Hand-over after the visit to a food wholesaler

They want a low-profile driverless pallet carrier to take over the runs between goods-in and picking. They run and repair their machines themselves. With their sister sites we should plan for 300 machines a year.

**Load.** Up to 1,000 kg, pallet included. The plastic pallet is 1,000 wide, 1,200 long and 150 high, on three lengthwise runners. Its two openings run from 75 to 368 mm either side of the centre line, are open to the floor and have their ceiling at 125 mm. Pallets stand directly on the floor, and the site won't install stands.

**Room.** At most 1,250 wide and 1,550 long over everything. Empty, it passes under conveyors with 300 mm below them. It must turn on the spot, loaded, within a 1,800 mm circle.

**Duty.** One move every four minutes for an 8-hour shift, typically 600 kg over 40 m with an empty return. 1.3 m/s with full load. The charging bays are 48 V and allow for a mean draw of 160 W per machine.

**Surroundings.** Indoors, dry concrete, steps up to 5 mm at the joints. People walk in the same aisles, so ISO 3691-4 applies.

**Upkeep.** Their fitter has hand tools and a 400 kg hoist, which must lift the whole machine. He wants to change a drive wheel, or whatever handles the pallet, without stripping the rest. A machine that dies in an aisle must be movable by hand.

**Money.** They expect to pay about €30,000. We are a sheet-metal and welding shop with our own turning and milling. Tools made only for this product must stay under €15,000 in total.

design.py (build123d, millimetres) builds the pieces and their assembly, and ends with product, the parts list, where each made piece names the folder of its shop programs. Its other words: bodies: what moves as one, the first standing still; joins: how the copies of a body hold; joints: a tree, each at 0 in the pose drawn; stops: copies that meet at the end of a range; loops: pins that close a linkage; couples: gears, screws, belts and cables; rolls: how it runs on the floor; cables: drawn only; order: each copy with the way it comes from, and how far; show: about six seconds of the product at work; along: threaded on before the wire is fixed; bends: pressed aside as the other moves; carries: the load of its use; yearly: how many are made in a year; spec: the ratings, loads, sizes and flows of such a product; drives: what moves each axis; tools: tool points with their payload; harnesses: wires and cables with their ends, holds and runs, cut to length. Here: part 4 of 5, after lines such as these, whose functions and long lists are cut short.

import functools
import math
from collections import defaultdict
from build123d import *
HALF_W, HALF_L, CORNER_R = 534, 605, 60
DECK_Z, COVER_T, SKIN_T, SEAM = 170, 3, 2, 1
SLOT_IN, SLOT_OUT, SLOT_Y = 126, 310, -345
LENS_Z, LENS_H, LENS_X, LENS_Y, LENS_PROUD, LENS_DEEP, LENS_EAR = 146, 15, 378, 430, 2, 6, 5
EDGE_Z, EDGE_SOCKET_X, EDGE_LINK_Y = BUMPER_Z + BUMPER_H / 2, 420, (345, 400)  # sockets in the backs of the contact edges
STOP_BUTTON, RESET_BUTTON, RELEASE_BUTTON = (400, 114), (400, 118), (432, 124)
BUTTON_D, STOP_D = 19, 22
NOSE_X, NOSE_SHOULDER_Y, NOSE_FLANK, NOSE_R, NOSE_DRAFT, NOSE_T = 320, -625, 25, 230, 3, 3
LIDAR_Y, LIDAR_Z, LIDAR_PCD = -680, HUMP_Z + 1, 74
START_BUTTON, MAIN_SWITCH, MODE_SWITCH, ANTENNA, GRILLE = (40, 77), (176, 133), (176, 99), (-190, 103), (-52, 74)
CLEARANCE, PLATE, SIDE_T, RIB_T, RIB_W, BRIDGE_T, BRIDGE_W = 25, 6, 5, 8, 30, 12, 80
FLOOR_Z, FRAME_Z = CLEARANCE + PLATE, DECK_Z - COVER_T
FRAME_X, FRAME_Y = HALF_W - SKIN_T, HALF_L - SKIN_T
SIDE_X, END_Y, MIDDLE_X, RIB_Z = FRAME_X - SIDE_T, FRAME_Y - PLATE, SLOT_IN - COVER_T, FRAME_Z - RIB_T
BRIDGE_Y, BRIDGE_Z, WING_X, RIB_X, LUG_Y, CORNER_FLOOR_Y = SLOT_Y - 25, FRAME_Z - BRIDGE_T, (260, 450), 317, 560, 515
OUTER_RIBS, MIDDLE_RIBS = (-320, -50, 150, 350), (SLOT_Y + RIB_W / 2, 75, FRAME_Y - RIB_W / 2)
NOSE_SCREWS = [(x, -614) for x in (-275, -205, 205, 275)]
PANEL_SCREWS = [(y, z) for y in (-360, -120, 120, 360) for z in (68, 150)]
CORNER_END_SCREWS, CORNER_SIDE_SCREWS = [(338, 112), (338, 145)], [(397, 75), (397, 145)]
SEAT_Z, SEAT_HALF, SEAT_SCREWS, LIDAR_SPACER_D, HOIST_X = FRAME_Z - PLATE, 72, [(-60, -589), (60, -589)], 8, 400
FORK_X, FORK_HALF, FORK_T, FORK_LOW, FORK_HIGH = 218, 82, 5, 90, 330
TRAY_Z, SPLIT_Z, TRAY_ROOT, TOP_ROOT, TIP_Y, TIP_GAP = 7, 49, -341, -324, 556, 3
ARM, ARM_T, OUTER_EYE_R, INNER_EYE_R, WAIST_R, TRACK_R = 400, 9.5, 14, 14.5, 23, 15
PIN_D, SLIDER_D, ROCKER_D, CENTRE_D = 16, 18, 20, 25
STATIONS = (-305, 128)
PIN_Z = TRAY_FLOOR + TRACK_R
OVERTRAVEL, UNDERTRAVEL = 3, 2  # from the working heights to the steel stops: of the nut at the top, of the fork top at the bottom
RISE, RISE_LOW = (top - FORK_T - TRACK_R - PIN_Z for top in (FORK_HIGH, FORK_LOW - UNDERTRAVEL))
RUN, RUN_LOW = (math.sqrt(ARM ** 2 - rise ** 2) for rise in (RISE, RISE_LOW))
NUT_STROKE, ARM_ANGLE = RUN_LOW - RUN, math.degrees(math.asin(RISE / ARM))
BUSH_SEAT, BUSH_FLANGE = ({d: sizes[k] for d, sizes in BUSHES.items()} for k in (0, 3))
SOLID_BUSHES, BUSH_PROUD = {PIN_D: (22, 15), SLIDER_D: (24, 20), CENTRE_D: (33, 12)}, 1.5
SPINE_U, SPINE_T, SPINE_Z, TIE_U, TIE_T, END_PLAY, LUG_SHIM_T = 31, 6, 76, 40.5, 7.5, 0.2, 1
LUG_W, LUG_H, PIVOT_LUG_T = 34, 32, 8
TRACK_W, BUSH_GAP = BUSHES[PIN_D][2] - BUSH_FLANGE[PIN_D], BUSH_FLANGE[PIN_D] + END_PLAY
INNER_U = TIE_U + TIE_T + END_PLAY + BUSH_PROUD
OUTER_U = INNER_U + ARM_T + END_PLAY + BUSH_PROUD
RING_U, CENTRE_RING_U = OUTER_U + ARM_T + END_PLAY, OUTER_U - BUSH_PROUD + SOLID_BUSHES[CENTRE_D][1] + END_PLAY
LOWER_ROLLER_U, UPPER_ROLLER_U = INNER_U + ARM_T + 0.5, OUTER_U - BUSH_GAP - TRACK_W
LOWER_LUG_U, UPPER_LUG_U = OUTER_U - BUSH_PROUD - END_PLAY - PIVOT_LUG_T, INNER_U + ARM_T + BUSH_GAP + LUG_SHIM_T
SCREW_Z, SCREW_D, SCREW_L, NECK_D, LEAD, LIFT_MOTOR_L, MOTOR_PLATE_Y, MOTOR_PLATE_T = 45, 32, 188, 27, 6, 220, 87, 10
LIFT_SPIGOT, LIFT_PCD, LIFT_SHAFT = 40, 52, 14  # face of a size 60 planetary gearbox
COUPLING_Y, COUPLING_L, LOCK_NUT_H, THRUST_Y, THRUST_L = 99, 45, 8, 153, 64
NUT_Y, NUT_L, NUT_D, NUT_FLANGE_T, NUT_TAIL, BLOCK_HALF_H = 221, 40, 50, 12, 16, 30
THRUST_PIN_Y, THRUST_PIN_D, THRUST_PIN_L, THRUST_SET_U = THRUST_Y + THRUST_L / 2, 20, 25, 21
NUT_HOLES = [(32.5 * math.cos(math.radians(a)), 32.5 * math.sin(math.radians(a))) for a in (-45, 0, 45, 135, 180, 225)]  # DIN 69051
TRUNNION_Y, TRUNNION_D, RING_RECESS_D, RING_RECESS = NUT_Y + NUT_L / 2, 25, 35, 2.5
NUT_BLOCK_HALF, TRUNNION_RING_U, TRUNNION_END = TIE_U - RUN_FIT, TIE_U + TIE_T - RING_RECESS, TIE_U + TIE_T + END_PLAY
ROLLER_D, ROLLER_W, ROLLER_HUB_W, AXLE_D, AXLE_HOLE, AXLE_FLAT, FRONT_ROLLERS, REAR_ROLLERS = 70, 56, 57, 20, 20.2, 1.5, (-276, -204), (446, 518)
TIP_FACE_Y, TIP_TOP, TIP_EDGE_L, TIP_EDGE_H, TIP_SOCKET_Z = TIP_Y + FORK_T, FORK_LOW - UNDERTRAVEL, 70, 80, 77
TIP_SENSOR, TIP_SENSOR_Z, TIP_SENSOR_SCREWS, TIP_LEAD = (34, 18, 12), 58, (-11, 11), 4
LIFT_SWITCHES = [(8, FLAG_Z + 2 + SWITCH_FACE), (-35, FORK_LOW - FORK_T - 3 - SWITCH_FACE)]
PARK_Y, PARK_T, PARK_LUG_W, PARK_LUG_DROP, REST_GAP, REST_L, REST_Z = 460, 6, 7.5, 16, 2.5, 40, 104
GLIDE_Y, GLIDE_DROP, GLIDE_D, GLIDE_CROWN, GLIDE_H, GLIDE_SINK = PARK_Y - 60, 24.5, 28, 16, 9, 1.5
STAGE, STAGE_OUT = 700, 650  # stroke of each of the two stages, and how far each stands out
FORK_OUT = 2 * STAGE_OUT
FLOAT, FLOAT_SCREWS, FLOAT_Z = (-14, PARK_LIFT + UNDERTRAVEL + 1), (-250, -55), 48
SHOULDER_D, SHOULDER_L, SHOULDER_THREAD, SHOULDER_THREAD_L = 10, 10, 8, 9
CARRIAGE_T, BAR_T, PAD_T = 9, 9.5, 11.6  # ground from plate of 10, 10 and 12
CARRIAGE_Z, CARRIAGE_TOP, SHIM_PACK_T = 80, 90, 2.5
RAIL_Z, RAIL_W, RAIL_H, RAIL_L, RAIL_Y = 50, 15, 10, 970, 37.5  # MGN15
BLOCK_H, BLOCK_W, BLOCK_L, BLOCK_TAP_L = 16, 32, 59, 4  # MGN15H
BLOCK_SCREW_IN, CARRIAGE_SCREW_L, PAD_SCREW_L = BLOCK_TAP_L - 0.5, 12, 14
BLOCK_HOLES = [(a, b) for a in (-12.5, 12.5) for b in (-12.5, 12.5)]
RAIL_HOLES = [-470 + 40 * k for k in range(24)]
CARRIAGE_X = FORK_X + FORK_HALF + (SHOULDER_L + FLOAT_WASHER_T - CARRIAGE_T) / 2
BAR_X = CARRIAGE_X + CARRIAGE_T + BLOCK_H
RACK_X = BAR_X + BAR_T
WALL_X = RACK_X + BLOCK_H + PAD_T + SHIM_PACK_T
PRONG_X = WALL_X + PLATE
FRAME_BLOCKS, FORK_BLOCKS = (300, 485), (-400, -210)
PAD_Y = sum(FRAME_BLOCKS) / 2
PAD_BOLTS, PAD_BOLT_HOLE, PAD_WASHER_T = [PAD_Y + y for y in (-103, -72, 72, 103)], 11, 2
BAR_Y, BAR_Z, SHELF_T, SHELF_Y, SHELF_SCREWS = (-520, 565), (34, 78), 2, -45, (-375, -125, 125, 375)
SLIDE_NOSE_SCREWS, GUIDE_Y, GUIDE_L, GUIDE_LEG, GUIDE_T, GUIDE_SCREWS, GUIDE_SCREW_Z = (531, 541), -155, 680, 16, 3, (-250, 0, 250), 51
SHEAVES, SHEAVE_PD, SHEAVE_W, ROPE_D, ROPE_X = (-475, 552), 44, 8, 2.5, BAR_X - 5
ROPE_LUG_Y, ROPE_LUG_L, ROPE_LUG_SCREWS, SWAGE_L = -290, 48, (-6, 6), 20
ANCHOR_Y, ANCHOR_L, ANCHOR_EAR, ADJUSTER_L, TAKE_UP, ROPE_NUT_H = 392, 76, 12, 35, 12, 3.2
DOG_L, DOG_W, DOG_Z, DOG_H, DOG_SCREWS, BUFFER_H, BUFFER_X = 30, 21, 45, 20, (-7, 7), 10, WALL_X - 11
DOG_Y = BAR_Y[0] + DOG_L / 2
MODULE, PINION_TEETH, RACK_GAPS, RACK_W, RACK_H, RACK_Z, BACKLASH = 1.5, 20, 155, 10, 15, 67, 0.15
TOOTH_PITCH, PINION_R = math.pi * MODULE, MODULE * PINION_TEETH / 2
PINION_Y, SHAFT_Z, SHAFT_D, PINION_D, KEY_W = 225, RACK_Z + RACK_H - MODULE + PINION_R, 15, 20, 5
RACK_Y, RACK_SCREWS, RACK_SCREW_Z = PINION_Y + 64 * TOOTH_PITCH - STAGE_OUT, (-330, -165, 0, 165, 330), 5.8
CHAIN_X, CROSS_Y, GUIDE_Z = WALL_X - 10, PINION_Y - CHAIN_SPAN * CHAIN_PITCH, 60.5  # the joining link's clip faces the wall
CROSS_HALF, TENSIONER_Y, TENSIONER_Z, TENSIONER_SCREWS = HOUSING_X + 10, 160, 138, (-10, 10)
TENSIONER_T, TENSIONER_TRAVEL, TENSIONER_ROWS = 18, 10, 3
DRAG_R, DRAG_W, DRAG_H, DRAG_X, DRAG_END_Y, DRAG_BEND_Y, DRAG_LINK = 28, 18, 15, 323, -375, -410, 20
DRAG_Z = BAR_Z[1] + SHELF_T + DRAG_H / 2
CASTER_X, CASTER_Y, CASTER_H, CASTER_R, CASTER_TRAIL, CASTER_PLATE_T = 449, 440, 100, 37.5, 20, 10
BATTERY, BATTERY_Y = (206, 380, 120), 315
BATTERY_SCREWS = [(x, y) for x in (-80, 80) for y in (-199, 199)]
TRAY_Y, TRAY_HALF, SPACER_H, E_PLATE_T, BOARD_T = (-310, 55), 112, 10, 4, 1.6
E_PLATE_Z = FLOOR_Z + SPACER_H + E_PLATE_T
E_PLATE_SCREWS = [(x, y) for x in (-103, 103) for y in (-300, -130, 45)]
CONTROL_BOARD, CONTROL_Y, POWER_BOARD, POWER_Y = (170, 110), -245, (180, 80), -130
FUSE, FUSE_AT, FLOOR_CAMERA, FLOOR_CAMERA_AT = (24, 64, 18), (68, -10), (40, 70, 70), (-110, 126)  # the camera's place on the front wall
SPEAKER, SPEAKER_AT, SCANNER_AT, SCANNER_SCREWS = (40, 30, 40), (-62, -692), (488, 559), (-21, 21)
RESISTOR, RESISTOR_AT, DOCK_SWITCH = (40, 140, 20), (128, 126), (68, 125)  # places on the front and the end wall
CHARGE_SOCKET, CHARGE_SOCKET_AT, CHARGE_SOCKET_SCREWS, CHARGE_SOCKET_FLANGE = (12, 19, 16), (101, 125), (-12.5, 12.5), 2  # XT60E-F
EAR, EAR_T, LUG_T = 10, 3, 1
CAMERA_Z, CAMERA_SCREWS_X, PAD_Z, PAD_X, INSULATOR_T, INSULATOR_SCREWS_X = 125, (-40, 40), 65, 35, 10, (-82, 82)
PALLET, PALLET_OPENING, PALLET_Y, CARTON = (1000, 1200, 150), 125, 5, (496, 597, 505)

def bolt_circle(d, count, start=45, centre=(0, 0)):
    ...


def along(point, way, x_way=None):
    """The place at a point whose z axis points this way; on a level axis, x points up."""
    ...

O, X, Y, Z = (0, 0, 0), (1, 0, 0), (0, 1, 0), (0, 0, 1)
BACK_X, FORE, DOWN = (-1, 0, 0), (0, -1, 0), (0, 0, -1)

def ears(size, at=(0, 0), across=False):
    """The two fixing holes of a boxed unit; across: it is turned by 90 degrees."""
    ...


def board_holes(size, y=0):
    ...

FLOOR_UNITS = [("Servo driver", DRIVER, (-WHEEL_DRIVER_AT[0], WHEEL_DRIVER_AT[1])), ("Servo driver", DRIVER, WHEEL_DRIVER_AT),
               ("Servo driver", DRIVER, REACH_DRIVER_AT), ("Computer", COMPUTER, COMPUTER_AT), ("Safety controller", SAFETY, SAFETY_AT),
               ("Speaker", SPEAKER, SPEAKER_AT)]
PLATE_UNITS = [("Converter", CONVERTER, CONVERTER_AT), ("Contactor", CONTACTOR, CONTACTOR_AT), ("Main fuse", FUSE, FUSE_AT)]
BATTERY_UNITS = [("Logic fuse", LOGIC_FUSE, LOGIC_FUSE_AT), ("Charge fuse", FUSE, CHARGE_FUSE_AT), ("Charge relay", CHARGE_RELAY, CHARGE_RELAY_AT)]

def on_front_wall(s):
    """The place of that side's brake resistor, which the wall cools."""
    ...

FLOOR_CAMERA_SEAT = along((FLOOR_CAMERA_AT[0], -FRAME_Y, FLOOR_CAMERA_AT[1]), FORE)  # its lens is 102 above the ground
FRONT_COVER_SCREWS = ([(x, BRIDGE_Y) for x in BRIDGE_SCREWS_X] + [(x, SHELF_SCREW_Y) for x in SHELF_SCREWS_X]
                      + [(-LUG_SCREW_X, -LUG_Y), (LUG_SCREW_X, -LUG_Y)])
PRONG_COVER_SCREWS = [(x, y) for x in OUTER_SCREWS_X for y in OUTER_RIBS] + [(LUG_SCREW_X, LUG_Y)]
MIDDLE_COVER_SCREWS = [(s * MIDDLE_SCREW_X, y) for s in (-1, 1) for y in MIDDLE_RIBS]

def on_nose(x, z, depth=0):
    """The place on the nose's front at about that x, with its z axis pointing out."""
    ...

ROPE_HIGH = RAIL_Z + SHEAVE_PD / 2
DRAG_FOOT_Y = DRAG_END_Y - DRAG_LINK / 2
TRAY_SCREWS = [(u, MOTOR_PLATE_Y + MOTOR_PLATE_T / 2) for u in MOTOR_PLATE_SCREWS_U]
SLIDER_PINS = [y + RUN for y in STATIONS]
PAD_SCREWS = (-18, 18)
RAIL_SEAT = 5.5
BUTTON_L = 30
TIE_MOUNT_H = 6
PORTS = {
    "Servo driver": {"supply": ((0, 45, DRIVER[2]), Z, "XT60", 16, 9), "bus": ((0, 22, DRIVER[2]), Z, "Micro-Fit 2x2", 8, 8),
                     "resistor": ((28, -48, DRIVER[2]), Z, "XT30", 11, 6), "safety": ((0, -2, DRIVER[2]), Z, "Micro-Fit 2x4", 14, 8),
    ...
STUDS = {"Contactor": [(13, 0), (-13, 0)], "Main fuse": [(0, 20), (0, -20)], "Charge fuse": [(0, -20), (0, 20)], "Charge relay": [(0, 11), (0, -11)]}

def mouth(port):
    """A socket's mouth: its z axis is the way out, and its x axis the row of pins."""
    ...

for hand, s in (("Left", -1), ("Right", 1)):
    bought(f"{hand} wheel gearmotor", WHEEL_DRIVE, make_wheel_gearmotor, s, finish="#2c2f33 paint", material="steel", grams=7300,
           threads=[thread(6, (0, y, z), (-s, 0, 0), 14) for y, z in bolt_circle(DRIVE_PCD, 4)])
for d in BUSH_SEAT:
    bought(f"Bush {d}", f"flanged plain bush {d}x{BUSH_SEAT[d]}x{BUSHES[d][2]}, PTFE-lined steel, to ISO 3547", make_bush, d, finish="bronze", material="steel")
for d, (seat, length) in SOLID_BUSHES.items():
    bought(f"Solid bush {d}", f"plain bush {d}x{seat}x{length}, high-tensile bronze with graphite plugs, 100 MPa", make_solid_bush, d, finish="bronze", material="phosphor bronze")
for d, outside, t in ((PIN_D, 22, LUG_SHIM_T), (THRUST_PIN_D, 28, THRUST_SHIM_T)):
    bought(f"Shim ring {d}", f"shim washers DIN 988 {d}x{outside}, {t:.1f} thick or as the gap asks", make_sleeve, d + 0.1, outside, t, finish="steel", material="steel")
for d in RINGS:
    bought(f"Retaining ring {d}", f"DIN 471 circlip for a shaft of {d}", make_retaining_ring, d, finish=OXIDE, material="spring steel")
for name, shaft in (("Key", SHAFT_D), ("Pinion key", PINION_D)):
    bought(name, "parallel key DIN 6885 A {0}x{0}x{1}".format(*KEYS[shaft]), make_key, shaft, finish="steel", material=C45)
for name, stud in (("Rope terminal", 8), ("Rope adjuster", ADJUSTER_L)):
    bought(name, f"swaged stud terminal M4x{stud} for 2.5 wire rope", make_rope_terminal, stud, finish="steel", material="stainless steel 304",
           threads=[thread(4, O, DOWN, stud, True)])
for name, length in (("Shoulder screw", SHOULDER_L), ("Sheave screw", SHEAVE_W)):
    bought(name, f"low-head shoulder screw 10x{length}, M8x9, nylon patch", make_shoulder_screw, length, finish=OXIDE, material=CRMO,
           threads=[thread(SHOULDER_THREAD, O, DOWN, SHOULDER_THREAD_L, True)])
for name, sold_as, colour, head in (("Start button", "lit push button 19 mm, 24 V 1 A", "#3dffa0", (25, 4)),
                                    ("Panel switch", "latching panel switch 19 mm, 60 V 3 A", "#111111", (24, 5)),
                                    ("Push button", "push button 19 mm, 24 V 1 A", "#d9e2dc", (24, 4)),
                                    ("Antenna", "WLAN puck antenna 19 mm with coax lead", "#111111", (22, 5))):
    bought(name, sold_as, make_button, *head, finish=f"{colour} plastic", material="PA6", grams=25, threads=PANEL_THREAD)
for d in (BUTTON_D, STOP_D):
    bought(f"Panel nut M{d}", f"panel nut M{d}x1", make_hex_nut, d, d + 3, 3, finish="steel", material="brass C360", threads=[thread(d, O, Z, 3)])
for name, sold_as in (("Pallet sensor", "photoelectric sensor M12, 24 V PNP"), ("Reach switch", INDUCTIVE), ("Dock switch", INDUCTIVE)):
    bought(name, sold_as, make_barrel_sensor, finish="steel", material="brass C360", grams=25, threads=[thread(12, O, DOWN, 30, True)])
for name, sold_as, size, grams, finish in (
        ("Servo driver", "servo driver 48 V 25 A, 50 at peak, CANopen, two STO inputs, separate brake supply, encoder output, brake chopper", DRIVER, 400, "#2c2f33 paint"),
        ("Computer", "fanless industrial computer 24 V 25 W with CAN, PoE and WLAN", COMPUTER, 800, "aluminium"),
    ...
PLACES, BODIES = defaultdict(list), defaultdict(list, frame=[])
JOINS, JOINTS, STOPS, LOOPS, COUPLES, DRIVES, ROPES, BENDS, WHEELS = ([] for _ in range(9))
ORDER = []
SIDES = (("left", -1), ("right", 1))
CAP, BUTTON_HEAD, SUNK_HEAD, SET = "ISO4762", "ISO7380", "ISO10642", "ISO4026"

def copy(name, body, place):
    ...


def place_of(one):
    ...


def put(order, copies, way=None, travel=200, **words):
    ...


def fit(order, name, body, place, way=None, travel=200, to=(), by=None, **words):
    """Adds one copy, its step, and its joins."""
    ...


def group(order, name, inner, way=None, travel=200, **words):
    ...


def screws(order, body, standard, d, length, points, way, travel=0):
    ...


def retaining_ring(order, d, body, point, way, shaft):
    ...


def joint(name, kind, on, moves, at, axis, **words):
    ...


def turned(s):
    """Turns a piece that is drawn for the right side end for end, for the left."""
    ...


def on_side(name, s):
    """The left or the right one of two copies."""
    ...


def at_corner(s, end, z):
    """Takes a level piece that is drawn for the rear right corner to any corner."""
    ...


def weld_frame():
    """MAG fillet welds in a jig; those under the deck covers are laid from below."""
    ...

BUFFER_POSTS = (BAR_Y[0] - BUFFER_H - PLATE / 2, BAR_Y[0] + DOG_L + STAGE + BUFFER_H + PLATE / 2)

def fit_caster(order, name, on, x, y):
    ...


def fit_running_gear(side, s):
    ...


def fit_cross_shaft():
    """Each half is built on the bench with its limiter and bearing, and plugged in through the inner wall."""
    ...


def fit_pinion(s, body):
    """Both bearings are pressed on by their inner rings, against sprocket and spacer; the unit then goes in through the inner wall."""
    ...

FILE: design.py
def fit_slide(side, s, driving_sprocket):
    """Slide and fork go in as one module. In service the fork comes off alone at full reach, by three plugs and two shoulder screws."""
    out, inward, slide, carriage, pinion, bench = (s, 0, 0), (-s, 0, 0), f"{side} slide", f"{side} carriage", f"{side} pinion", []
    first_stage = "reach" if s < 0 else "right first stage"

    def at(x, y, z):
        return s * x, y + STAGE_OUT, z

    def fit_sheave(end, y):
        body, place, inner_steps = f"{side} {end} sheave", along(at(BAR_X, y, RAIL_Z), inward), []
        sheave = fit(inner_steps, "Rope sheave", body, place * Pos(0, 0, BUSH_FLANGE[SHOULDER_D] + END_PLAY / 2))
        fit(inner_steps, f"Bush {SHOULDER_D}", body, place_of(sheave), out, 10, [sheave], "press")
        group(bench, body, inner_steps, inward, 20)
        fit(bench, "Sheave screw", slide, place, inward, 20)
        joint(body, "hinge", slide, body, at(ROPE_X, y, RAIL_Z), X)

    fit(bench, "Slide bar", slide, Pos(at(BAR_X + BAR_T / 2, 0, 0)))
    for x, facing in ((BAR_X, -s), (RACK_X, s)):
        fit(bench, "Rail", slide, Pos(at(x, RAIL_Y, RAIL_Z)) * turned(facing), (facing, 0, 0), 30)
        screws(bench, slide, CAP, 3, 12, [at(x + facing * s * RAIL_SEAT, RAIL_Y + facing * y, RAIL_Z) for y in RAIL_HOLES], (facing, 0, 0))
    for y in FRAME_BLOCKS:
        fit(bench, "Rail block", "frame", Pos(s * RACK_X, y, RAIL_Z) * turned(s), Y, RAIL_L)
    rack = fit(bench, "Rack", slide, Pos(at(RACK_X, RACK_Y, RACK_Z)) * turned(s), out, 30)
    screws(bench, slide, SUNK_HEAD, 4, 16, [at(RACK_X + RACK_W, RACK_Y + y, RACK_Z + RACK_SCREW_Z) for y in RACK_SCREWS], out)
    dog = fit(bench, "Stop dog", slide, Pos(at(RACK_X, DOG_Y, DOG_Z)) * turned(s), out, 30)
    screws(bench, slide, SUNK_HEAD, 5, 30, [at(RACK_X + DOG_W, DOG_Y + y, DOG_Z) for y in DOG_SCREWS], out)
    fit(bench, "Slide nose", slide, Pos(at(RACK_X, 0, RAIL_Z)) * Rot(0, 90 - 90 * s, 0), out, 40)
    screws(bench, slide, SUNK_HEAD, 4, 16, [at(RACK_X + RAIL_H, y, RAIL_Z) for y in SLIDE_NOSE_SCREWS], out)
    fit(bench, "Chain shelf", slide, Pos(at(BAR_X + BAR_T / 2, SHELF_Y, BAR_Z[1])) * turned(s), Z, 30)
    screws(bench, slide, SUNK_HEAD, 3, 8, [at(BAR_X + BAR_T / 2, SHELF_Y + y, BAR_Z[1] + SHELF_T) for y in SHELF_SCREWS], Z)
    fit(bench, "Block pad", "frame", Pos(s * (WALL_X - SHIM_PACK_T), PAD_Y, RAIL_Z) * turned(s), out, 30)
    heads = s * (RACK_X + BLOCK_H - BLOCK_SCREW_IN + PAD_SCREW_L)
    screws(bench, "frame", SUNK_HEAD, 3, PAD_SCREW_L, [(heads, y + a, RAIL_Z + b) for y in FRAME_BLOCKS for a, b in BLOCK_HOLES], out)
    fit_sheave("rear", SHEAVES[1])
    fit_fork(bench, side, s)
    fit_sheave("front", SHEAVES[0])
    for y, way, end in zip(BUFFER_POSTS, (1, -1), REACH_RANGE):
        buffer = fit(ORDER, "Buffer", "frame", along((s * BUFFER_X, y + way * PLATE / 2, DOG_Z), (0, way, 0)), (0, way, 0), 10)
        STOPS.append({"joint": "reach", "at": end, "between": [dog, buffer]})
    shaft, sprocket = fit_pinion(s, pinion)
    chain = fit(ORDER, "Roller chain", "frame", Pos(s * CHAIN_X, (CROSS_Y + PINION_Y) / 2, SHAFT_Z), in_place="wound")  # closed by its joining link
    fit(ORDER, "Chain tensioner", "frame", Pos(s * (WALL_X - TENSIONER_T / 2), TENSIONER_Y, TENSIONER_Z), inward, 30)
    for y in TENSIONER_SCREWS:
        fit(ORDER, "Washer", "frame", along((s * (WALL_X - TENSIONER_T), TENSIONER_Y + y, TENSIONER_Z), inward), inward, 20)
    screws(ORDER, "frame", CAP, 5, 25, [(s * (WALL_X - TENSIONER_T - 1), TENSIONER_Y + y, TENSIONER_Z) for y in TENSIONER_SCREWS], inward)
    group(ORDER, slide, bench, path=[[-s * 70, 0, 0], [0, 0, 200]])
    for y in PAD_BOLTS:
        fit(ORDER, "Shim pack", "frame", along((s * WALL_X, y, RAIL_Z), inward), DOWN, 45)
        fit(ORDER, "Pad washer", "frame", along((s * PRONG_X, y, RAIL_Z), out), out, 20)
    screws(ORDER, "frame", CAP, 8, 20, [(s * (PRONG_X + PAD_WASHER_T), y, RAIL_Z) for y in PAD_BOLTS], out)
    for y, travel in ((DOG_Y, 20), (DOG_Y + STAGE, 75)):
        fit(ORDER, "Reach switch", "frame", along((s * REACH_SWITCH_X, y, DOG_Z), inward), out, travel)
        fit(ORDER, "Sensor nut", "frame", along((s * PRONG_X, y, DOG_Z), out), out, travel + 8)
    joint(first_stage, "slide", "frame", slide, (s * (RACK_X + 7), sum(FRAME_BLOCKS) / 2, RAIL_Z), Y, range=REACH_RANGE)
    joint(f"{side} second stage", "slide", slide, carriage, (s * (BAR_X - 7), sum(FORK_BLOCKS) / 2 + FORK_OUT, RAIL_Z), Y, range=REACH_RANGE)
    joint(pinion, "hinge", "frame", pinion, (s * PRONG_X, PINION_Y, SHAFT_Z), X)
    feed = math.radians(PINION_R)
    if s < 0:
        COUPLES.append({"follows": pinion, "drive": "reach", "ratio": 1 / feed, "between": [shaft, rack]})
        COUPLES.append({"follows": "cross shaft", "drive": pinion, "between": [driving_sprocket, sprocket], "belt": chain})
    else:
        COUPLES.append({"follows": pinion, "drive": "cross shaft", "between": [sprocket, driving_sprocket], "belt": chain})
        COUPLES.append({"follows": first_stage, "drive": pinion, "ratio": feed, "between": [rack, shaft]})
    COUPLES.append({"follows": f"{side} second stage", "drive": first_stage, "ratio": 1, "cable": True})


REACH_RANGE, REACH_SWITCH_X = [-STAGE_OUT, STAGE - STAGE_OUT], RACK_X + DOG_W + 3


def on_fork(s, u, y, z):
    return s * FORK_X + u, y + FORK_OUT, z


def on_rope_lug(s, way):
    return along((s * ROPE_X, ROPE_LUG_Y + FORK_OUT + way * ROPE_LUG_L / 2, ROPE_HIGH), (0, way, 0))


def fit_scissor(order, side, s, station, hand, slider_pin):
    """One pair of crossed arms on the side `hand` of a station, hung on its tie bar's pin."""
    y, out, inward = STATIONS[station], (hand, 0, 0), (-hand, 0, 0)
    outer, inner, slider = (f"{side} {name}" for name in (f"outer arms {station + 1}", f"inner arms {station + 1}", "slider"))
    upper, lower = (f"{side} {name} roller {2 * station + (hand > 0) + 1}" for name in ("upper", "lower"))
    low, high, middle, foot, head = (y, PIN_Z), (y, PIN_Z + RISE), (y + RUN / 2, PIN_Z + RISE / 2), (y + RUN, PIN_Z), (y + RUN, PIN_Z + RISE)

    def at(u, point):
        return on_fork(s, hand * u, *point)

    def flanged_bush(steps_, body, u, point, host):
        fit(steps_, f"Bush {PIN_D}", body, along(at(u, point), inward), out, 12, [host], "press")

    def solid_bush(steps_, d, body, u, point, host):
        fit(steps_, f"Solid bush {d}", body, along(at(u - BUSH_PROUD, point), out), out, 12, [host], "press")

    pair, second, roller_steps = [], [], []
    arm = fit(pair, "Outer arm", outer, Pos(at(OUTER_U + ARM_T / 2, middle)) * Rot(ARM_ANGLE, 0, 0))
    solid_bush(pair, PIN_D, outer, OUTER_U, low, arm)
    solid_bush(pair, CENTRE_D, outer, OUTER_U, middle, arm)
    roller = fit(roller_steps, "Track roller", upper, along(at(UPPER_ROLLER_U, head), out))
    flanged_bush(roller_steps, upper, UPPER_ROLLER_U + TRACK_W, head, roller)
    group(pair, upper, roller_steps, inward, 20)
    pin = fit(pair, "Roller pin", outer, along(at(UPPER_ROLLER_U - END_PLAY, head), out), inward, 30)
    retaining_ring(pair, PIN_D, outer, at(RING_U, head), out, pin)
    arm = fit(second, "Inner arm", inner, Pos(at(INNER_U + ARM_T / 2, middle)) * Rot(-ARM_ANGLE, 90 - 90 * hand, 0))
    solid_bush(second, SLIDER_D, inner, INNER_U, foot, arm)
    flanged_bush(second, inner, INNER_U + ARM_T, high, arm)
    group(pair, arm.lower(), second, inward, 20)
    pin = fit(pair, "Centre pin", inner, along(at(INNER_U, middle), out), inward, 30, [arm], "press")
    retaining_ring(pair, CENTRE_D, inner, at(CENTRE_RING_U, middle), out, pin)
    group(order, f"scissor of {arm.lower()}", pair, out, 40)
    fit(order, "Foot roller", lower, along(at(LOWER_ROLLER_U, foot), out), out, 20)
    retaining_ring(order, SLIDER_D, slider, at(LOWER_ROLLER_U + TRACK_W + END_PLAY, foot), out, slider_pin)
    joint(upper, "hinge", outer, upper, at(UPPER_ROLLER_U + TRACK_W / 2, head), X)
    joint(lower, "hinge", inner, lower, at(LOWER_ROLLER_U + TRACK_W / 2, foot), X)


def fit_fork(order, side, s):
    base, top, slider, screw, lift, carriage = (f"{side} {name}" for name in ("fork", "fork top", "slider", "ball screw", "lift", "carriage"))
    at, out, inward, bench = functools.partial(on_fork, s), (s, 0, 0), (-s, 0, 0), []

    def on_screw(y):
        return along(at(0, y, SCREW_Z), Y, BACK_X)

    def pin_pivots(body, z, lug_u, way):
        for y in STATIONS:
            for hand in (-1, 1):
                fit(bench, "Pivot pin", body, along(at(hand * FORK_HALF, y, z), (-hand, 0, 0)), (hand, 0, 0), 35)
        screws(bench, body, SET, 4, 8, [at(hand * (lug_u + PIVOT_LUG_T / 2), y, z + way[2] * (PIN_D / 2 + 8)) for y in STATIONS for hand in (-1, 1)], way, 90)

    tray = fit(bench, "Fork tray", base, Pos(at(0, 0, TRAY_Z)))
    walls = [fit(bench, "Tray wall", base, Pos(at(hand * (FORK_HALF - FORK_T / 2), 0, 0)), Z, 60, [tray], "weld") for hand in (-1, 1)]
    for hand in (-1, 1):
        for y in STATIONS:
            fit(bench, "Pivot lug", base, Pos(at(hand * (LOWER_LUG_U + PIVOT_LUG_T / 2), y, PIN_Z)), Z, 60, [tray], "weld")
    for name, hand in SIDES:
        fit(bench, f"{name.title()} spine", base, Pos(at(hand * SPINE_U, 0, 0)), Z, 80, [tray], "weld")
        fit(bench, "Roller cheek", base, Pos(at(hand * SPINE_U, sum(REAR_ROLLERS) / 2, 0)) * turned(hand), Z, 80, [tray], "weld")
    tip = fit(bench, "Fork tip", base, Pos(at(0, TIP_FACE_Y, 0)), Y, 60, [tray, *walls], "weld")
    for k, y in enumerate(FRONT_ROLLERS + REAR_ROLLERS, 1):
        body, place = f"{side} floor roller {k}", along(at(0, y, ROLLER_D / 2), X, Y if k % 2 else FORE)
        unit = [copy("Load roller", body, place), copy("Load roller bearing", base, place * Pos(0, 0, -ROLLER_HUB_W / 2))]
        put(bench, unit, Z, 90)
        axle = fit(bench, "Roller axle", base, place, inward, 120)
        for hand in (-1, 1):
            fit(bench, "Axle clip", base, along(at(hand * (ROLLER_HUB_W / 2 + 0.12), y, ROLLER_D / 2), (hand, 0, 0), DOWN), Z, 60, [axle], "snap")
        joint(body, "hinge", base, body, at(0, y, ROLLER_D / 2), X)
        WHEELS.append([body, unit[0]])

    # The tapered bearings come apart, so no press force passes their rollers: both cups are pressed into the bare block, which lies on the anvil,
    # and each cone onto the screw, which stands on its free end. The block slips on between the two cones, and the lock nut sets them.
    drive_steps, block_steps = [], []
    rear_seat, front_seat = along(at(0, THRUST_Y + THRUST_L, SCREW_Z), FORE), along(at(0, THRUST_Y, SCREW_Z), Y)
    thrust_block = fit(block_steps, "Thrust block", base, on_screw(THRUST_Y))
    for seat, way in ((rear_seat, Y), (front_seat, FORE)):
        fit(block_steps, "Thrust bearing cup", base, seat, way, 20, [thrust_block], "press")
    unit = [copy("Ball screw", screw, on_screw(THRUST_Y + THRUST_L)), copy("Ball nut", slider, on_screw(NUT_Y))]
    put(drive_steps, unit)
    nut_block = fit(drive_steps, "Nut block", slider, on_screw(NUT_Y), FORE, 150)
    screws(drive_steps, slider, CAP, 8, 25, [at(u, NUT_Y + NUT_L + NUT_FLANGE_T, SCREW_Z + z) for u, z in NUT_HOLES], Y)
    fit(drive_steps, "Thrust bearing cone", screw, rear_seat, FORE, 100, unit[:1], "press")
    group(drive_steps, f"{side} thrust block", block_steps, FORE, 100)
    fit(drive_steps, "Thrust bearing cone", screw, front_seat, FORE, 100, unit[:1], "press")
    fit(drive_steps, "Lock nut", screw, along(at(0, THRUST_Y, SCREW_Z), FORE), FORE, 40)
    coupling = fit(drive_steps, "Coupling", screw, on_screw(COUPLING_Y), FORE, 30, unit[:1], "clamp")
    for name, hand in SIDES:
        bar_steps, outward = [], (hand, 0, 0)
        tie_bar = fit(bar_steps, f"{name.title()} tie bar", slider, Pos(at(hand * TIE_U, 0, 0)))
        pins = [fit(bar_steps, "Slider pin", slider, along(at(hand * TIE_U, y, PIN_Z), outward), (-hand, 0, 0), 37, [tie_bar], "press") for y in SLIDER_PINS]
        group(drive_steps, tie_bar.lower(), bar_steps, outward, 20)
        retaining_ring(drive_steps, TRUNNION_D, slider, at(hand * TRUNNION_RING_U, TRUNNION_Y, SCREW_Z), outward, nut_block)
        for station, pin in enumerate(pins):
            fit_scissor(drive_steps, side, s, station, hand, pin)
    group(bench, f"{side} lift drive", drive_steps, Z, 100)
    for hand in (-1, 1):
        place = along(at(hand * (SPINE_U + SPINE_T), THRUST_PIN_Y, SCREW_Z), (-hand, 0, 0))
        fit(bench, f"Shim ring {THRUST_PIN_D}", base, place * Pos(0, 0, SPINE_T + END_PLAY / 4), Z, 50)
        fit(bench, "Thrust pin", base, place, path=[[hand * 38, 0, 0], [0, 50, 20]])
    screws(bench, base, SET, 8, 16, [at(hand * THRUST_SET_U, THRUST_PIN_Y, SCREW_Z + THRUST_PIN_D / 2 + 16) for hand in (-1, 1)], Z, 40)
    motor_steps = []
    drive = [copy("Lift gearmotor", base, Pos(at(0, MOTOR_PLATE_Y, SCREW_Z))), copy("Lift gearmotor shaft", screw, on_screw(MOTOR_PLATE_Y))]
    put(motor_steps, drive)
    fit(motor_steps, "Motor plate", base, on_screw(MOTOR_PLATE_Y), Y, 40)
    screws(motor_steps, base, CAP, 5, 16, [at(u, MOTOR_PLATE_Y + MOTOR_PLATE_T, z) for u, z in bolt_circle(LIFT_PCD, 4, centre=(0, SCREW_Z))], Y)
    group(bench, f"{side} lift motor", motor_steps, path=[[0, -24, 0], [0, 0, 100]])
    JOINS.append([coupling, drive[1], "clamp"])
    screws(bench, base, SUNK_HEAD, 6, 12, [at(u, y, TRAY_Z) for u, y in TRAY_SCREWS], DOWN)
    for (y, z), flip in zip(LIFT_SWITCHES, (180, 0)):
        fit(bench, "Lift switch", base, Pos(at(-s * (SPINE_U + SPINE_T + 4), y, z)) * Rot(0, flip, 0), Z, 40)
    screws(bench, base, CAP, 3, 12, [at(-s * (SPINE_U + SPINE_T + 8), y, z) for y, z in LIFT_SWITCHES], inward)
    fit(bench, "Tip sensor", base, along(at(0, TIP_FACE_Y, TIP_SENSOR_Z), Y, BACK_X), Y, 30)
    screws(bench, base, CAP, 4, 16, [at(u, TIP_FACE_Y + TIP_SENSOR[2], TIP_SENSOR_Z) for u in TIP_SENSOR_SCREWS], Y)
    fit(bench, "Tip edge", base, Pos(at(0, TIP_FACE_Y, 0)), Y, 30, [tip], "glue")
    pin_pivots(base, PIN_Z, LOWER_LUG_U, Z)
    top_steps = []
    fork_top = fit(top_steps, "Fork top", top, Pos(at(0, 0, FORK_HIGH)))
    for y in STATIONS:
        for hand in (-1, 1):
            fit(top_steps, "Pivot lug", top, Pos(at(hand * (UPPER_LUG_U + PIVOT_LUG_T / 2), y, PIN_Z + RISE)) * Rot(180, 0, 0), DOWN, 60, [fork_top], "weld")
    for hand in (-1, 1):
        fit(top_steps, "Park lug", top, Pos(at(hand * FORK_HALF, PARK_Y, FORK_HIGH - PARK_LUG_DROP)) * turned(hand), (hand, 0, 0), 20, [fork_top], "weld")
    for hand in (-1, 1):
        place = along(at(hand * FORK_HALF, GLIDE_Y, FORK_HIGH - GLIDE_DROP), (hand, 0, 0))
        fit(top_steps, "Fork glide", top, place, (hand, 0, 0), 20)
        screws(top_steps, top, SUNK_HEAD, 4, 12, [(place * Pos(0, 0, GLIDE_H - GLIDE_SINK)).position], (hand, 0, 0))
    group(bench, top, top_steps, Z, 60)
    for y in STATIONS:
        for hand in (-1, 1):
            fit(bench, f"Shim ring {PIN_D}", top, along(at(hand * UPPER_LUG_U, y, PIN_Z + RISE), (-hand, 0, 0)), DOWN, 40)
    pin_pivots(top, PIN_Z + RISE, UPPER_LUG_U, DOWN)

    plate_steps = []
    plate = fit(plate_steps, f"{side.title()} carriage", carriage, Pos(s * CARRIAGE_X, FORK_OUT, 0))
    fit(plate_steps, "Rope lug", carriage, Pos(s * ROPE_X, ROPE_LUG_Y + FORK_OUT, ROPE_HIGH) * turned(s), out, 20)
    screws(plate_steps, carriage, SUNK_HEAD, 4, 16, [(s * CARRIAGE_X, ROPE_LUG_Y + y + FORK_OUT, ROPE_HIGH) for y in ROPE_LUG_SCREWS], inward)
    for way, y in zip((-1, 1), FORK_BLOCKS):
        fit(plate_steps, "Rope terminal", carriage, on_rope_lug(s, way), (0, way, 0), 40)
        fit(plate_steps, "Rail block", carriage, Pos(s * BAR_X, y + FORK_OUT, RAIL_Z) * turned(-s), out, 20)
    heads = s * (CARRIAGE_X + CARRIAGE_T + BLOCK_SCREW_IN - CARRIAGE_SCREW_L)
    screws(plate_steps, carriage, SUNK_HEAD, 3, CARRIAGE_SCREW_L, [(heads, y + a + FORK_OUT, RAIL_Z + b) for y in FORK_BLOCKS for a, b in BLOCK_HOLES], inward)
    for y in FLOAT_SCREWS:
        fit(bench, "Float washer", base, along(at(s * FORK_HALF, y, FLOAT_Z), out), out, 10)
    group(bench, carriage, plate_steps, out, 30)
    guides = [fit(bench, "Shoulder screw", base, along(at(s * FORK_HALF, y, FLOAT_Z), out), out, 30) for y in FLOAT_SCREWS]
    for y in FLOAT_SCREWS:
        fit(bench, "Jam nut", base, along(at(s * (FORK_HALF - FORK_T), y, FLOAT_Z), inward), path=[[-s * 8, 0, 0], [0, -170 - y, 0], [0, 0, 60], [s * 150, 0, 0]])
    group(order, base, bench, FORE, RAIL_L)

    # The fork stands on its own rollers, so the rails carry no payload. It also pitches in its two slots; only the slide is listed
    joint(f"{side} float", "slide", carriage, base, at(s * (FORK_HALF + 8), sum(FLOAT_SCREWS) / 2, FLOAT_Z), Z, range=list(FLOAT), holds_by="load")
    STOPS.extend({"joint": f"{side} float", "at": end, "between": [guides[0], plate]} for end in FLOAT)
    joint(lift, "slide", base, slider, at(0, NUT_Y, SCREW_Z), FORE, range=[-NUT_STROKE, OVERTRAVEL])  # the fork top works from 90 to 330, and stops at 88 and 333
    STOPS.extend([{"joint": lift, "at": OVERTRAVEL, "between": [nut_block, thrust_block]}, {"joint": lift, "at": -NUT_STROKE, "between": [fork_top, walls[0]]}])
    joint(screw, "hinge", base, screw, at(0, THRUST_Y + THRUST_L / 2, SCREW_Z), Y)
    COUPLES.append({"follows": screw, "drive": lift, "ratio": 360 / LEAD, "between": unit, "unit": True})
    # 1.9 N m x 25 x 0.94 on a lead of 6; 60 N m at peak. The fork rises empty until it meets the pallet: with friction, 41 kN at 100 high, 27 at 125, 5 at the top.
    DRIVES.append({"joint": lift, "by": drive, "rated": 42000, "peak": 56000, "speed": 14, "brake": True})
    for k, y in enumerate(STATIONS, 1):
        outer, inner = f"{side} outer arms {k}", f"{side} inner arms {k}"
        joint(outer, "hinge", base, outer, at(0, y, PIN_Z), X)
        joint(inner, "hinge", slider, inner, at(0, y + RUN, PIN_Z), X)
        LOOPS.append({"between": [outer, inner], "at": at(0, y + RUN / 2, PIN_Z + RISE / 2), "axis": X})
    # The fork top also lies on the outer arms' rollers, which keep it level; only its pins are listed
    joint(top, "hinge", f"{side} inner arms 1", top, at(0, STATIONS[0], PIN_Z + RISE), X)
    LOOPS.append({"between": [top, f"{side} inner arms 2"], "at": at(0, STATIONS[1], PIN_Z + RISE), "axis": X})


def fit_ropes(side, s):
    carriage = f"{side} carriage"
    for way, sheave_y in zip((-1, 1), SHEAVES):
        ear = along((s * ROPE_X, ANCHOR_Y + way * ANCHOR_L / 2, CLEARANCE + RIB_T / 2), (0, way, 0), X)
        studs = [ear * Pos(0, 0, TAKE_UP), on_rope_lug(s, way)]
        adjuster_steps = []
        adjuster = fit(adjuster_steps, "Rope adjuster", "frame", studs[0])
        fit(adjuster_steps, "Rope nut", "frame", ear, (0, -way, 0), ADJUSTER_L)
        group(ORDER, adjuster.lower(), adjuster_steps, (0, way, 0), 40)
        fit(ORDER, "Rope nut", "frame", ear * Pos(0, 0, -ANCHOR_EAR - ROPE_NUT_H), path=[[0, -way * 15, 0], [0, 0, -20]])
        ends = [list((stud * Pos(0, 0, SWAGE_L)).position) for stud in studs]
        wrap = [[f"{side} slide", [s * ROPE_X, sheave_y + STAGE_OUT + way * SHEAVE_PD / 2 * math.sin(a), RAIL_Z - SHEAVE_PD / 2 * math.cos(a)],
                 [0, way * math.cos(a), math.sin(a)]] for a in (math.radians(45 * k) for k in range(5))]
        ROPES.append({"d": ROPE_D, "finish": "steel", "through": [["frame", ends[0], [0, way, 0]], *wrap, [carriage, ends[1], [0, -way, 0]]]})


def fit_drag_chain(side, s):
    carriage, inward = f"{side} carriage", (-s, 0, 0)
    chain = copy("Drag chain", f"{side} slide", Pos(s * DRAG_X, DRAG_BEND_Y + STAGE_OUT, DRAG_Z + DRAG_R))
    brackets = [copy("Fixed chain bracket", "frame", Pos(s * DRAG_X, OUTER_RIBS[3], DRAG_Z + 2 * DRAG_R) * turned(s)),
                copy("Moving chain bracket", carriage, Pos(s * DRAG_X, DRAG_FOOT_Y + FORK_OUT, DRAG_Z) * turned(s))]
    put(ORDER, [chain, *brackets], inward, 100)
    # The chain's links are pinned to both brackets and roll; it is drawn as one piece that rides on the shelf and gives way to them
    JOINS.append([chain, on_side("Chain shelf", s), "rests"])
    BENDS.extend([chain, bracket] for bracket in brackets)
    screws(ORDER, "frame", SUNK_HEAD, 4, 16, [(s * (DRAG_X + 2), OUTER_RIBS[3], FRAME_Z)], Z)
    screws(ORDER, carriage, CAP, 4, 10, [(s * (CARRIAGE_X + CARRIAGE_T / 2), DRAG_FOOT_Y + FORK_OUT, CARRIAGE_Z + EAR_T)], Z)

def fit_electrics():
    def boxed(order, name, size, place, travel=110, **way):
        up = tuple(Plane(place).z_dir)
        fit(order, name, "frame", place, **way)
        screws(order, "frame", CAP, 4, 8, [(place * Pos(x, y, EAR_T)).position for x, y in ears(size)], up, travel)
        for k, (x, y) in enumerate(STUDS.get(name, [])):
            lugs = 2 if (name, k) == ("Charge relay", 0) else 1
            fit(order, "Stud nut", "frame", place * Pos(x, y, size[2] + lugs * LUG_T), up, 15)

    def on_standoffs(order, points, z):
        put(order, [copy("Standoff", "frame", Pos(x, y, z)) for x, y in points], Z, 8)

    for name, size, at in FLOOR_UNITS:
        aside = -math.copysign(42, at[0]) * (abs(at[0]) + size[0] / 2 > WING_X[0])
        boxed(ORDER, name, size, Pos(*at, FLOOR_Z), path=[[0, 0, 10], [0, -150, 0]] if at[1] < -HALF_L else [[0, 0, 73], [aside, -30, 0], [0, 0, 100]])
    for _, s in SIDES:
        boxed(ORDER, "Brake resistor", RESISTOR, on_front_wall(s), 30, path=[[0, 30, 0], [0, 0, 100]])
    boxed(ORDER, "Floor camera", FLOOR_CAMERA, FLOOR_CAMERA_SEAT, way=FORE)
    bench = []
    fit(bench, "Electronics plate", "frame", Pos(0, 0, E_PLATE_Z))
    for name, size, y in (("Control board", CONTROL_BOARD, CONTROL_Y), ("Power board", POWER_BOARD, POWER_Y)):
        on_standoffs(bench, board_holes(size, y), E_PLATE_Z)
        fit(bench, name, "frame", Pos(0, y, E_PLATE_Z + SPACER_H), Z, 30)
        screws(bench, "frame", CAP, 3, 8, [(a, b, E_PLATE_Z + SPACER_H + BOARD_T) for a, b in board_holes(size, y)], Z)
    for name, size, at in PLATE_UNITS:
        boxed(bench, name, size, Pos(*at, E_PLATE_Z), way=Z)
    on_standoffs(ORDER, E_PLATE_SCREWS, FLOOR_Z)
    group(ORDER, "electronics", bench, Z, 150)
    screws(ORDER, "frame", CAP, 3, 8, [(x, y, E_PLATE_Z) for x, y in E_PLATE_SCREWS], Z)
    bench = []
    fit(bench, "Pad insulator", "frame", Pos(0, END_Y, PAD_Z))
    for s in (-1, 1):
        fit(bench, "Charging pad", "frame", Pos(s * PAD_X, END_Y, PAD_Z), Y, 20)
        screws(bench, "frame", CAP, 5, 16, [(s * PAD_X + x, END_Y - INSULATOR_T, PAD_Z) for x in PAD_SCREWS], FORE)
        screws(bench, "frame", CAP, 5, 8, [(s * PAD_X, END_Y - LUG_T, PAD_Z)], FORE)
    group(ORDER, "charging contacts", bench, path=[[0, -60, 0], [0, 0, 160]])
    fit(ORDER, "Pallet camera", "frame", Pos(0, END_Y, CAMERA_Z), path=[[0, -60, 0], [0, 0, 100]])
    screws(ORDER, "frame", BUTTON_HEAD, 5, 16, [(x, FRAME_Y, PAD_Z) for x in INSULATOR_SCREWS_X], Y)
    screws(ORDER, "frame", BUTTON_HEAD, 5, 12, [(x, FRAME_Y, CAMERA_Z) for x in CAMERA_SCREWS_X], Y)
    fit(ORDER, "Dock switch", "frame", along((DOCK_SWITCH[0], HALF_L - 0.5, DOCK_SWITCH[1]), Y), Y, 40)
    fit(ORDER, "Sensor nut", "frame", along((DOCK_SWITCH[0], END_Y, DOCK_SWITCH[1]), FORE), FORE, 35)
    place = along((CHARGE_SOCKET_AT[0], FRAME_Y, CHARGE_SOCKET_AT[1]), Y, BACK_X)
    fit(ORDER, "Charge socket", "frame", place, Y, 30)
    screws(ORDER, "frame", BUTTON_HEAD, 3, 8, [(place * Pos(0, y, CHARGE_SOCKET_FLANGE)).position for y in CHARGE_SOCKET_SCREWS], Y)
    for name, size, at in BATTERY_UNITS:
        boxed(ORDER, name, size, Pos(*at, FLOOR_Z) * Rot(0, 0, 90), path=[[0, 0, 10], [0, 2, 0], [0, 0, 150]])
    for y in MIDDLE_RIBS[:2]:
        fit(ORDER, "Pallet sensor", "frame", Pos(0, y, DECK_Z - 1), Z, 40)
        fit(ORDER, "Sensor nut", "frame", along((0, y, BRIDGE_Z), DOWN), path=[[0, 0, -30], [0, 40, 0], [0, 0, 100]])


def fit_battery():
    fit(ORDER, "Battery", "frame", Pos(0, BATTERY_Y, FLOOR_Z), Z, 150)
    screws(ORDER, "frame", CAP, 6, 10, [(x, BATTERY_Y + y, FLOOR_Z + 4) for x, y in BATTERY_SCREWS], Z)


def fit_button(order, name, d, seat, wall):
    fit(order, name, "frame", seat.location, seat.z_dir, BUTTON_L + 2)
    fit(order, f"Panel nut M{d}", "frame", seat.location * Pos(0, 0, -wall - 3), -seat.z_dir, BUTTON_L)


def corner_button(s, end):
    """The button in that corner: its name, its thread and its seat."""
    if s != end:
        return "Stop button", STOP_D, Plane(along((s * STOP_BUTTON[0], end * HALF_L, STOP_BUTTON[1]), (0, end, 0)))
    if s < 0:
        return "Push button", BUTTON_D, Plane(along((-RESET_BUTTON[0], -HALF_L, RESET_BUTTON[1]), FORE))
    return "Push button", BUTTON_D, Plane(along((HALF_W, *RELEASE_BUTTON), X))


CORNERS = [(side, s, name, end) for side, s in SIDES for name, end in (("Front", -1), ("Rear", 1))]


def fit_corners():
    for side, s, name, end in CORNERS:
        fit(ORDER, "Corner scanner", "frame", Pos(s * SCANNER_AT[0], end * SCANNER_AT[1], FLOOR_Z) * turned(s), Z, 150)
        screws(ORDER, "frame", CAP, 4, 8, [(s * (SCANNER_AT[0] + d), end * (SCANNER_AT[1] - d), FLOOR_Z + EAR_T) for d in SCANNER_SCREWS], Z)
        bench, outward, inward = [], (s, end, 0), (-s, -end, 0)
        cover = fit(bench, f"{name} {side} corner", "frame", Pos())
        lens = fit(bench, "Light lens", "frame", at_corner(s, end, LENS_Z + LENS_H / 2), inward, 20, [cover], "glue")
        fit(bench, "LED strip", "frame", at_corner(s, end, LENS_Z + LENS_H / 2), inward, 20, [lens], "glue")
        fit(bench, f"{name} bumper edge", "frame", at_corner(s, end, EDGE_Z), outward, 20, [cover], "glue")
        fit_button(bench, *corner_button(s, end), SKIN_T)
        group(ORDER, cover.lower(), bench, (s, 0, 0) if s == end == 1 else (0, end, 0), 40)
        screws(ORDER, "frame", BUTTON_HEAD, 5, 8, [(s * x, end * HALF_L, z) for x, z in CORNER_END_SCREWS], (0, end, 0))
        screws(ORDER, "frame", BUTTON_HEAD, 5, 8, [(s * HALF_W, end * y, z) for y, z in CORNER_SIDE_SCREWS], (s, 0, 0))
    for _, s in SIDES:
        fit(ORDER, "Side band", "frame", at_corner(s, 1, EDGE_Z), (s, 0, 0), 30, [on_side("Side wall", s)], "glue")


def fit_nose():
    bench, seat_steps, feet = [], [], bolt_circle(LIDAR_PCD, 4, centre=(0, LIDAR_Y))
    nose = fit(bench, "Nose", "frame", Pos())
    fit(bench, "Speaker grille", "frame", on_nose(*GRILLE).location, on_nose(*GRILLE).z_dir, 10, [nose], "glue")
    fit_button(bench, "Start button", BUTTON_D, on_nose(*START_BUTTON), NOSE_T + 0.35)
    for name, at in (("Panel switch", MAIN_SWITCH), ("Panel switch", MODE_SWITCH), ("Antenna", ANTENNA)):
        fit_button(bench, name, BUTTON_D, on_nose(*at), NOSE_T)
    fit(seat_steps, "Scanner seat", "frame", Pos(0, 0, SEAT_Z))
    put(seat_steps, [copy("Scanner spacer", "frame", Pos(x, y, SEAT_Z)) for x, y in feet], Z, 10)
    group(seat_steps, "nose", bench, Z, 170)
    fit(seat_steps, "Navigation scanner", "frame", Pos(0, LIDAR_Y, LIDAR_Z), Z, 30)
    screws(seat_steps, "frame", CAP, 4, 40, [(x, y, SEAT_Z - RIB_T) for x, y in feet], DOWN)
    group(ORDER, "nose with scanner", seat_steps, FORE)
    screws(ORDER, "frame", SUNK_HEAD, 6, 12, [(x, y, FRAME_Z) for x, y in SEAT_SCREWS], Z)
    screws(ORDER, "frame", BUTTON_HEAD, 5, 8, [(x, y, DECK_Z) for x, y in NOSE_SCREWS], Z)


def close_covers():
    for _, s in SIDES:
        fit(ORDER, "Side panel", "frame", Pos(s * (HALF_W - SKIN_T / 2), 0, 0), (s, 0, 0), 30)
        screws(ORDER, "frame", BUTTON_HEAD, 5, 8, [(s * HALF_W, y, z) for y, z in PANEL_SCREWS], (s, 0, 0))
    for name, points in (("Front cover", FRONT_COVER_SCREWS), ("Middle cover", MIDDLE_COVER_SCREWS),
                         ("Right prong cover", PRONG_COVER_SCREWS), ("Left prong cover", [(-x, y) for x, y in PRONG_COVER_SCREWS])):
        fit(ORDER, name, "frame", Pos(0, 0, DECK_Z), Z, 140)
        screws(ORDER, "frame", SUNK_HEAD, 5, 10, [(x, y, DECK_Z) for x, y in points], Z)


def set_load():
    z = FORK_HIGH - PALLET_OPENING
    pallet = fit(ORDER, "Pallet", "load", Pos(0, PALLET_Y + FORK_OUT, z), Z, 200)
    for a in (-1, 1):
        for b in (-1, 1):
            fit(ORDER, "Carton", "load", Pos(a * (PALLET[0] - CARTON[0]) / 2, PALLET_Y + FORK_OUT + b * (PALLET[1] - CARTON[1]) / 2, z + PALLET[2]), Z, 600, [pallet], "rests")
    # The pallet lies loose on both forks or on the deck; it is listed on the left fork alone
    joint("pallet", "slide", "left fork top", "load", (0, PALLET_Y + FORK_OUT, FORK_HIGH), Z, range=[0, DECK_Z + PALLET_OPENING - FORK_LOW], loose=True)


weld_frame()
for side, s in SIDES:
    fit_running_gear(side, s)
    fit(ORDER, "Chain guide", "frame", Pos(s * WALL_X, GUIDE_Y, GUIDE_Z) * turned(s), (-s, 0, 0), 30)
    screws(ORDER, "frame", BUTTON_HEAD, 5, 8, [(s * (WALL_X - GUIDE_T), GUIDE_Y + y, GUIDE_SCREW_Z) for y in GUIDE_SCREWS], (-s, 0, 0), 40)
driving_sprockets = fit_cross_shaft()
fit_electrics()
for side, s in SIDES:
    fit_slide(side, s, driving_sprockets[s])
    fit_caster(ORDER, f"{side} rear caster", "frame", s * CASTER_X, CASTER_Y)
    fit_ropes(side, s)
    fit_drag_chain(side, s)
WIRING_STEP = len(ORDER)
fit_corners()
fit_battery()
fit_nose()


# ================================================================ Wiring
CAN, SIGNAL_Z, POWER_Z, DATA_Z = ["CANH", "CANL"], 100, 130, 70
MIDDLE_FACE, BULKHEAD_FACE = MIDDLE_X - PLATE, SLOT_Y - RIB_T
BUS, STO, FIELDS = ["+24V_BAY", "GND", *CAN], ["STO_A", "STO_B"], ["FIELD_A", "FIELD_B", "FIELD_C", "FIELD_D"]
BUTTON_NETS = {"FR": ["TEST_A", "LOOP_A", "TEST_B", "LOOP_B"], "RL": ["LOOP_A", "STOP_A", "LOOP_B", "STOP_B"],
               "FL": ["+24V", "RESET"], "RR": ["+24V", "RELEASE"]}


def corner_nets(tag):
    return {f"{tag} scanner": ["+24V", "GND", f"OSSD1_{tag}", f"OSSD2_{tag}", *FIELDS], f"{tag} light": ["+24V", "LIGHTS"], f"{tag} edge": [f"EDGE_{tag}", "GND"],
            f"{tag} switch": ["+24V", "GND", f"REACH_{tag}"], f"{tag} button": BUTTON_NETS[tag]}


# The boards' sockets: place and angle on the board, and the nets of each unit that they serve, from pin 1 on
SOCKETS = {
    "Control board": {
        "J1": ((-47, 44, 0), {"converter": ["+24V_IN", "GND"], "battery": ["KEY_A", "KEY_B", *CAN], "coil": ["COIL_A", "COIL_B", "+24V", "MIRROR"],
                              "pallet": ["+24V", "GND", "PALLET_R"]}),
        "J2": ((-2, 44, 0), {"link": ["PRECHARGE", "GND", "BUS_SENSE", "GND"]}),
        "J3": ((0, -44, 0), {"main": ["KEY_A", "KEY_B"], "mode": ["+24V", "MODE"], "start": ["+24V", "START", "+24V", "LAMP"], "speaker": ["+24V", "SOUNDER"],
                             "pallet": ["+24V", "GND", "PALLET_F"]}),
        "J4": ((48, -29, 0), {"safety": ["+24V_SAFE", "GND", "TEST_A", "STOP_A", "TEST_B", "STOP_B", "RESET", "COIL_A", "COIL_B", "SAFE",
                                         *[f"{line}_{tag}" for tag in BUTTON_NETS for line in ("OSSD1", "OSSD2", "EDGE")]]}),
        "J5": ((-74, -14, 90), {**corner_nets("FL"), "inner unit": BUS}),
        "J6": ((74, -14, 270), {**corner_nets("FR"), "inner unit": BUS}),
        "J7": ((-74, 26, 90), corner_nets("RL")),
        "J8": ((74, 26, 270), corner_nets("RR")),
        "J9": ((48, -45, 0), {"fields": [*FIELDS, *STO, *CAN, "MIRROR", "PRECHARGE", "REACH_FL", "REACH_FR", "TIP_L", "TIP_R", "MODE", "RELEASE"]}),
        "J10": ((-21, 44, 0), {"lift bus": [*CAN, *STO], "tip edge": ["TIP_L", "GND"]}),
        "J11": ((21, 44, 0), {"lift bus": [*CAN, *STO], "tip edge": ["TIP_R", "GND"]}),
        "J12": ((52, 44, 0), {"dock": ["+24V", "GND", "DOCK"], "coil": ["DOCK", "CHARGE"]})},
    "Power board": {
        "J1": ((42, 22, 0), {"battery": ["GND", "+48V"]}),
        "J2": ((-7, -24, 0), {"link": ["PRECHARGE", "GND", "BUS_SENSE", "GND"]}),
        "J3": ((-56, -24, 90), {"lift": ["GND", "+48V_LIFT_L"]}),
        "J4": ((56, -24, 90), {"lift": ["GND", "+48V_LIFT_R"]}),
        "J5": ((-32, -24, 90), {"wheel driver": ["GND", "+48V_WHEEL_L"]}),
        "J6": ((35, -24, 90), {"wheel driver": ["GND", "+48V_WHEEL_R"]}),
        "J7": ((14, -24, 90), {"reach driver": ["GND", "+48V_REACH"]}),
        "J8": ((-66, 31, 0), {"fuse out": ["+48V_LOGIC"], "feed": ["+48V_LOGIC"]})},
}
SINGLE_ROW_SOCKET = "J12"  # the dock's 24 V has the control board's only socket of one row, so that its lead and a fork's can't be swapped


def nearest(name, point):
    """The copy of that piece whose origin is nearest the point."""
    return f"{name}-{1 + min(range(len(PLACES[name])), key=lambda k: (PLACES[name][k].position - Vector(point)).length)}"


def numbers(vector):
    return [round(v, 3) + 0.0 for v in vector]


def colour(net):
    return {"+": "red", "G": "black"}.get(net[0]) or {"CANH": "yellow", "CANL": "green"}.get(net, "white")


HARNESSES, MOUNTS = [], []


class Harness:
    """Points are given for the right side; s = -1 mirrors them for the left."""

    def __init__(self, name, s=1, after="Battery-1"):
        self.s, self.card = s, {"name": name, "after": after, "ends": {}, "holds": {}, "runs": [], "wires": [], "cables": []}
        HARNESSES.append(self.card)

    def point(self, p):
        return numbers((self.s * p[0], p[1], p[2]))

    def end(self, name, on, by, at, out, row=None, **words):
        """An end at a place of that copy, in its piece's coordinates."""
        seat = Plane(place_of(on) * along(at, out, row))
        self.card["ends"][name] = {"on": on, "by": by, "at": numbers(seat.origin), "out": numbers(seat.z_dir), "row": numbers(seat.x_dir), **words}

    def plug(self, name, on, socket, **words):
        port = PORTS[on.rsplit("-", 1)[0]][socket]
        seat = Plane(mouth(port))
        self.end(name, on, port[2], seat.origin, port[1], tuple(seat.x_dir), **words)

    def board(self, board, ref, thick=None, first_pin=None, screened=False, **words):
        """A board's plug, and a wire from each pin to its unit; thick gives size and amps of a unit's two supply wires, and screened puts CAN in a cable."""
        self.card["ends"][ref], pin = {"board": f"{board}-1", "ref": ref, **words}, 0
        for unit, nets in SOCKETS[board][ref][1].items():
            pair = []
            for k, net in enumerate(nets):
                pin, far = pin + 1, k + (first_pin or {}).get(unit, 1)
                if screened and net in CAN:
                    pair.append([net, str(pin), str(far), colour(net), 0.05])
                elif net in FIELDS + STO:
                    self.wire(net, f"{ref}.{pin}", f"{unit}.{far}", "AWG26 flex", 0.02)
                else:
                    self.wire(net, f"{ref}.{pin}", f"{unit}.{far}", *((thick or {}).get(unit, ()) if k < 2 else ()))
            if pair:
                self.cable("2x0.14 screened twisted pair, 120 ohm, chain cable", 3.4, ref, unit, cores=pair)

    def wire(self, net, start, finish, size="AWG24", amps=0.2):
        self.card["wires"].append([net, start, finish, f"{size} {colour(net)}", amps])

    def cable(self, kind, d, start, finish, **words):
        self.card["cables"].append({"kind": kind, "d": d, "from": start, "to": finish, **words})

    def hold(self, name, at, way, **words):
        self.card["holds"][name] = {**words, "at": self.point(at), "along": self.point(way)}

    def tie(self, name, host, at, normal, way, d, aside=0, pushed=False, inboard=0):
        """A mount stuck to that face or pushed into its hole, and a tie round a bundle of diameter d.

        Under a rib or the bridge, the mount comes from `aside` along y, or from so far `inboard`.
        """
        mount = copy("Push mount" if pushed else "Tie mount", "frame", along(self.point(at), self.point(normal), self.point(way)))
        put(MOUNTS, [mount], path=[numbers(Vector(self.point(normal)) * (7 if pushed else 10))] + [[-self.s * inboard, aside, 0], [0, 0, 100]] * bool(aside or inboard))
        JOINS.append([mount, host, "press" if pushed else "glue"])
        self.hold(name, tuple(Vector(at) + Vector(normal) * (TIE_MOUNT_H + d / 2)), way, tie=mount)

    def run(self, *via, **words):
        """Ends and holds by name, with the cut lengths and points between them; from hold to hold with no length, it is drawn taut."""
        route, holds = [via[0]], self.card["holds"]
        for before, item in zip(via, via[1:]):
            if before in holds and item in holds:
                route.append(round(math.dist(holds[before]["at"], holds[item]["at"]) + 0.1, 1))
            route.append(self.point(item) if isinstance(item, tuple) else item)
        self.card["runs"].append({"via": route, **words})
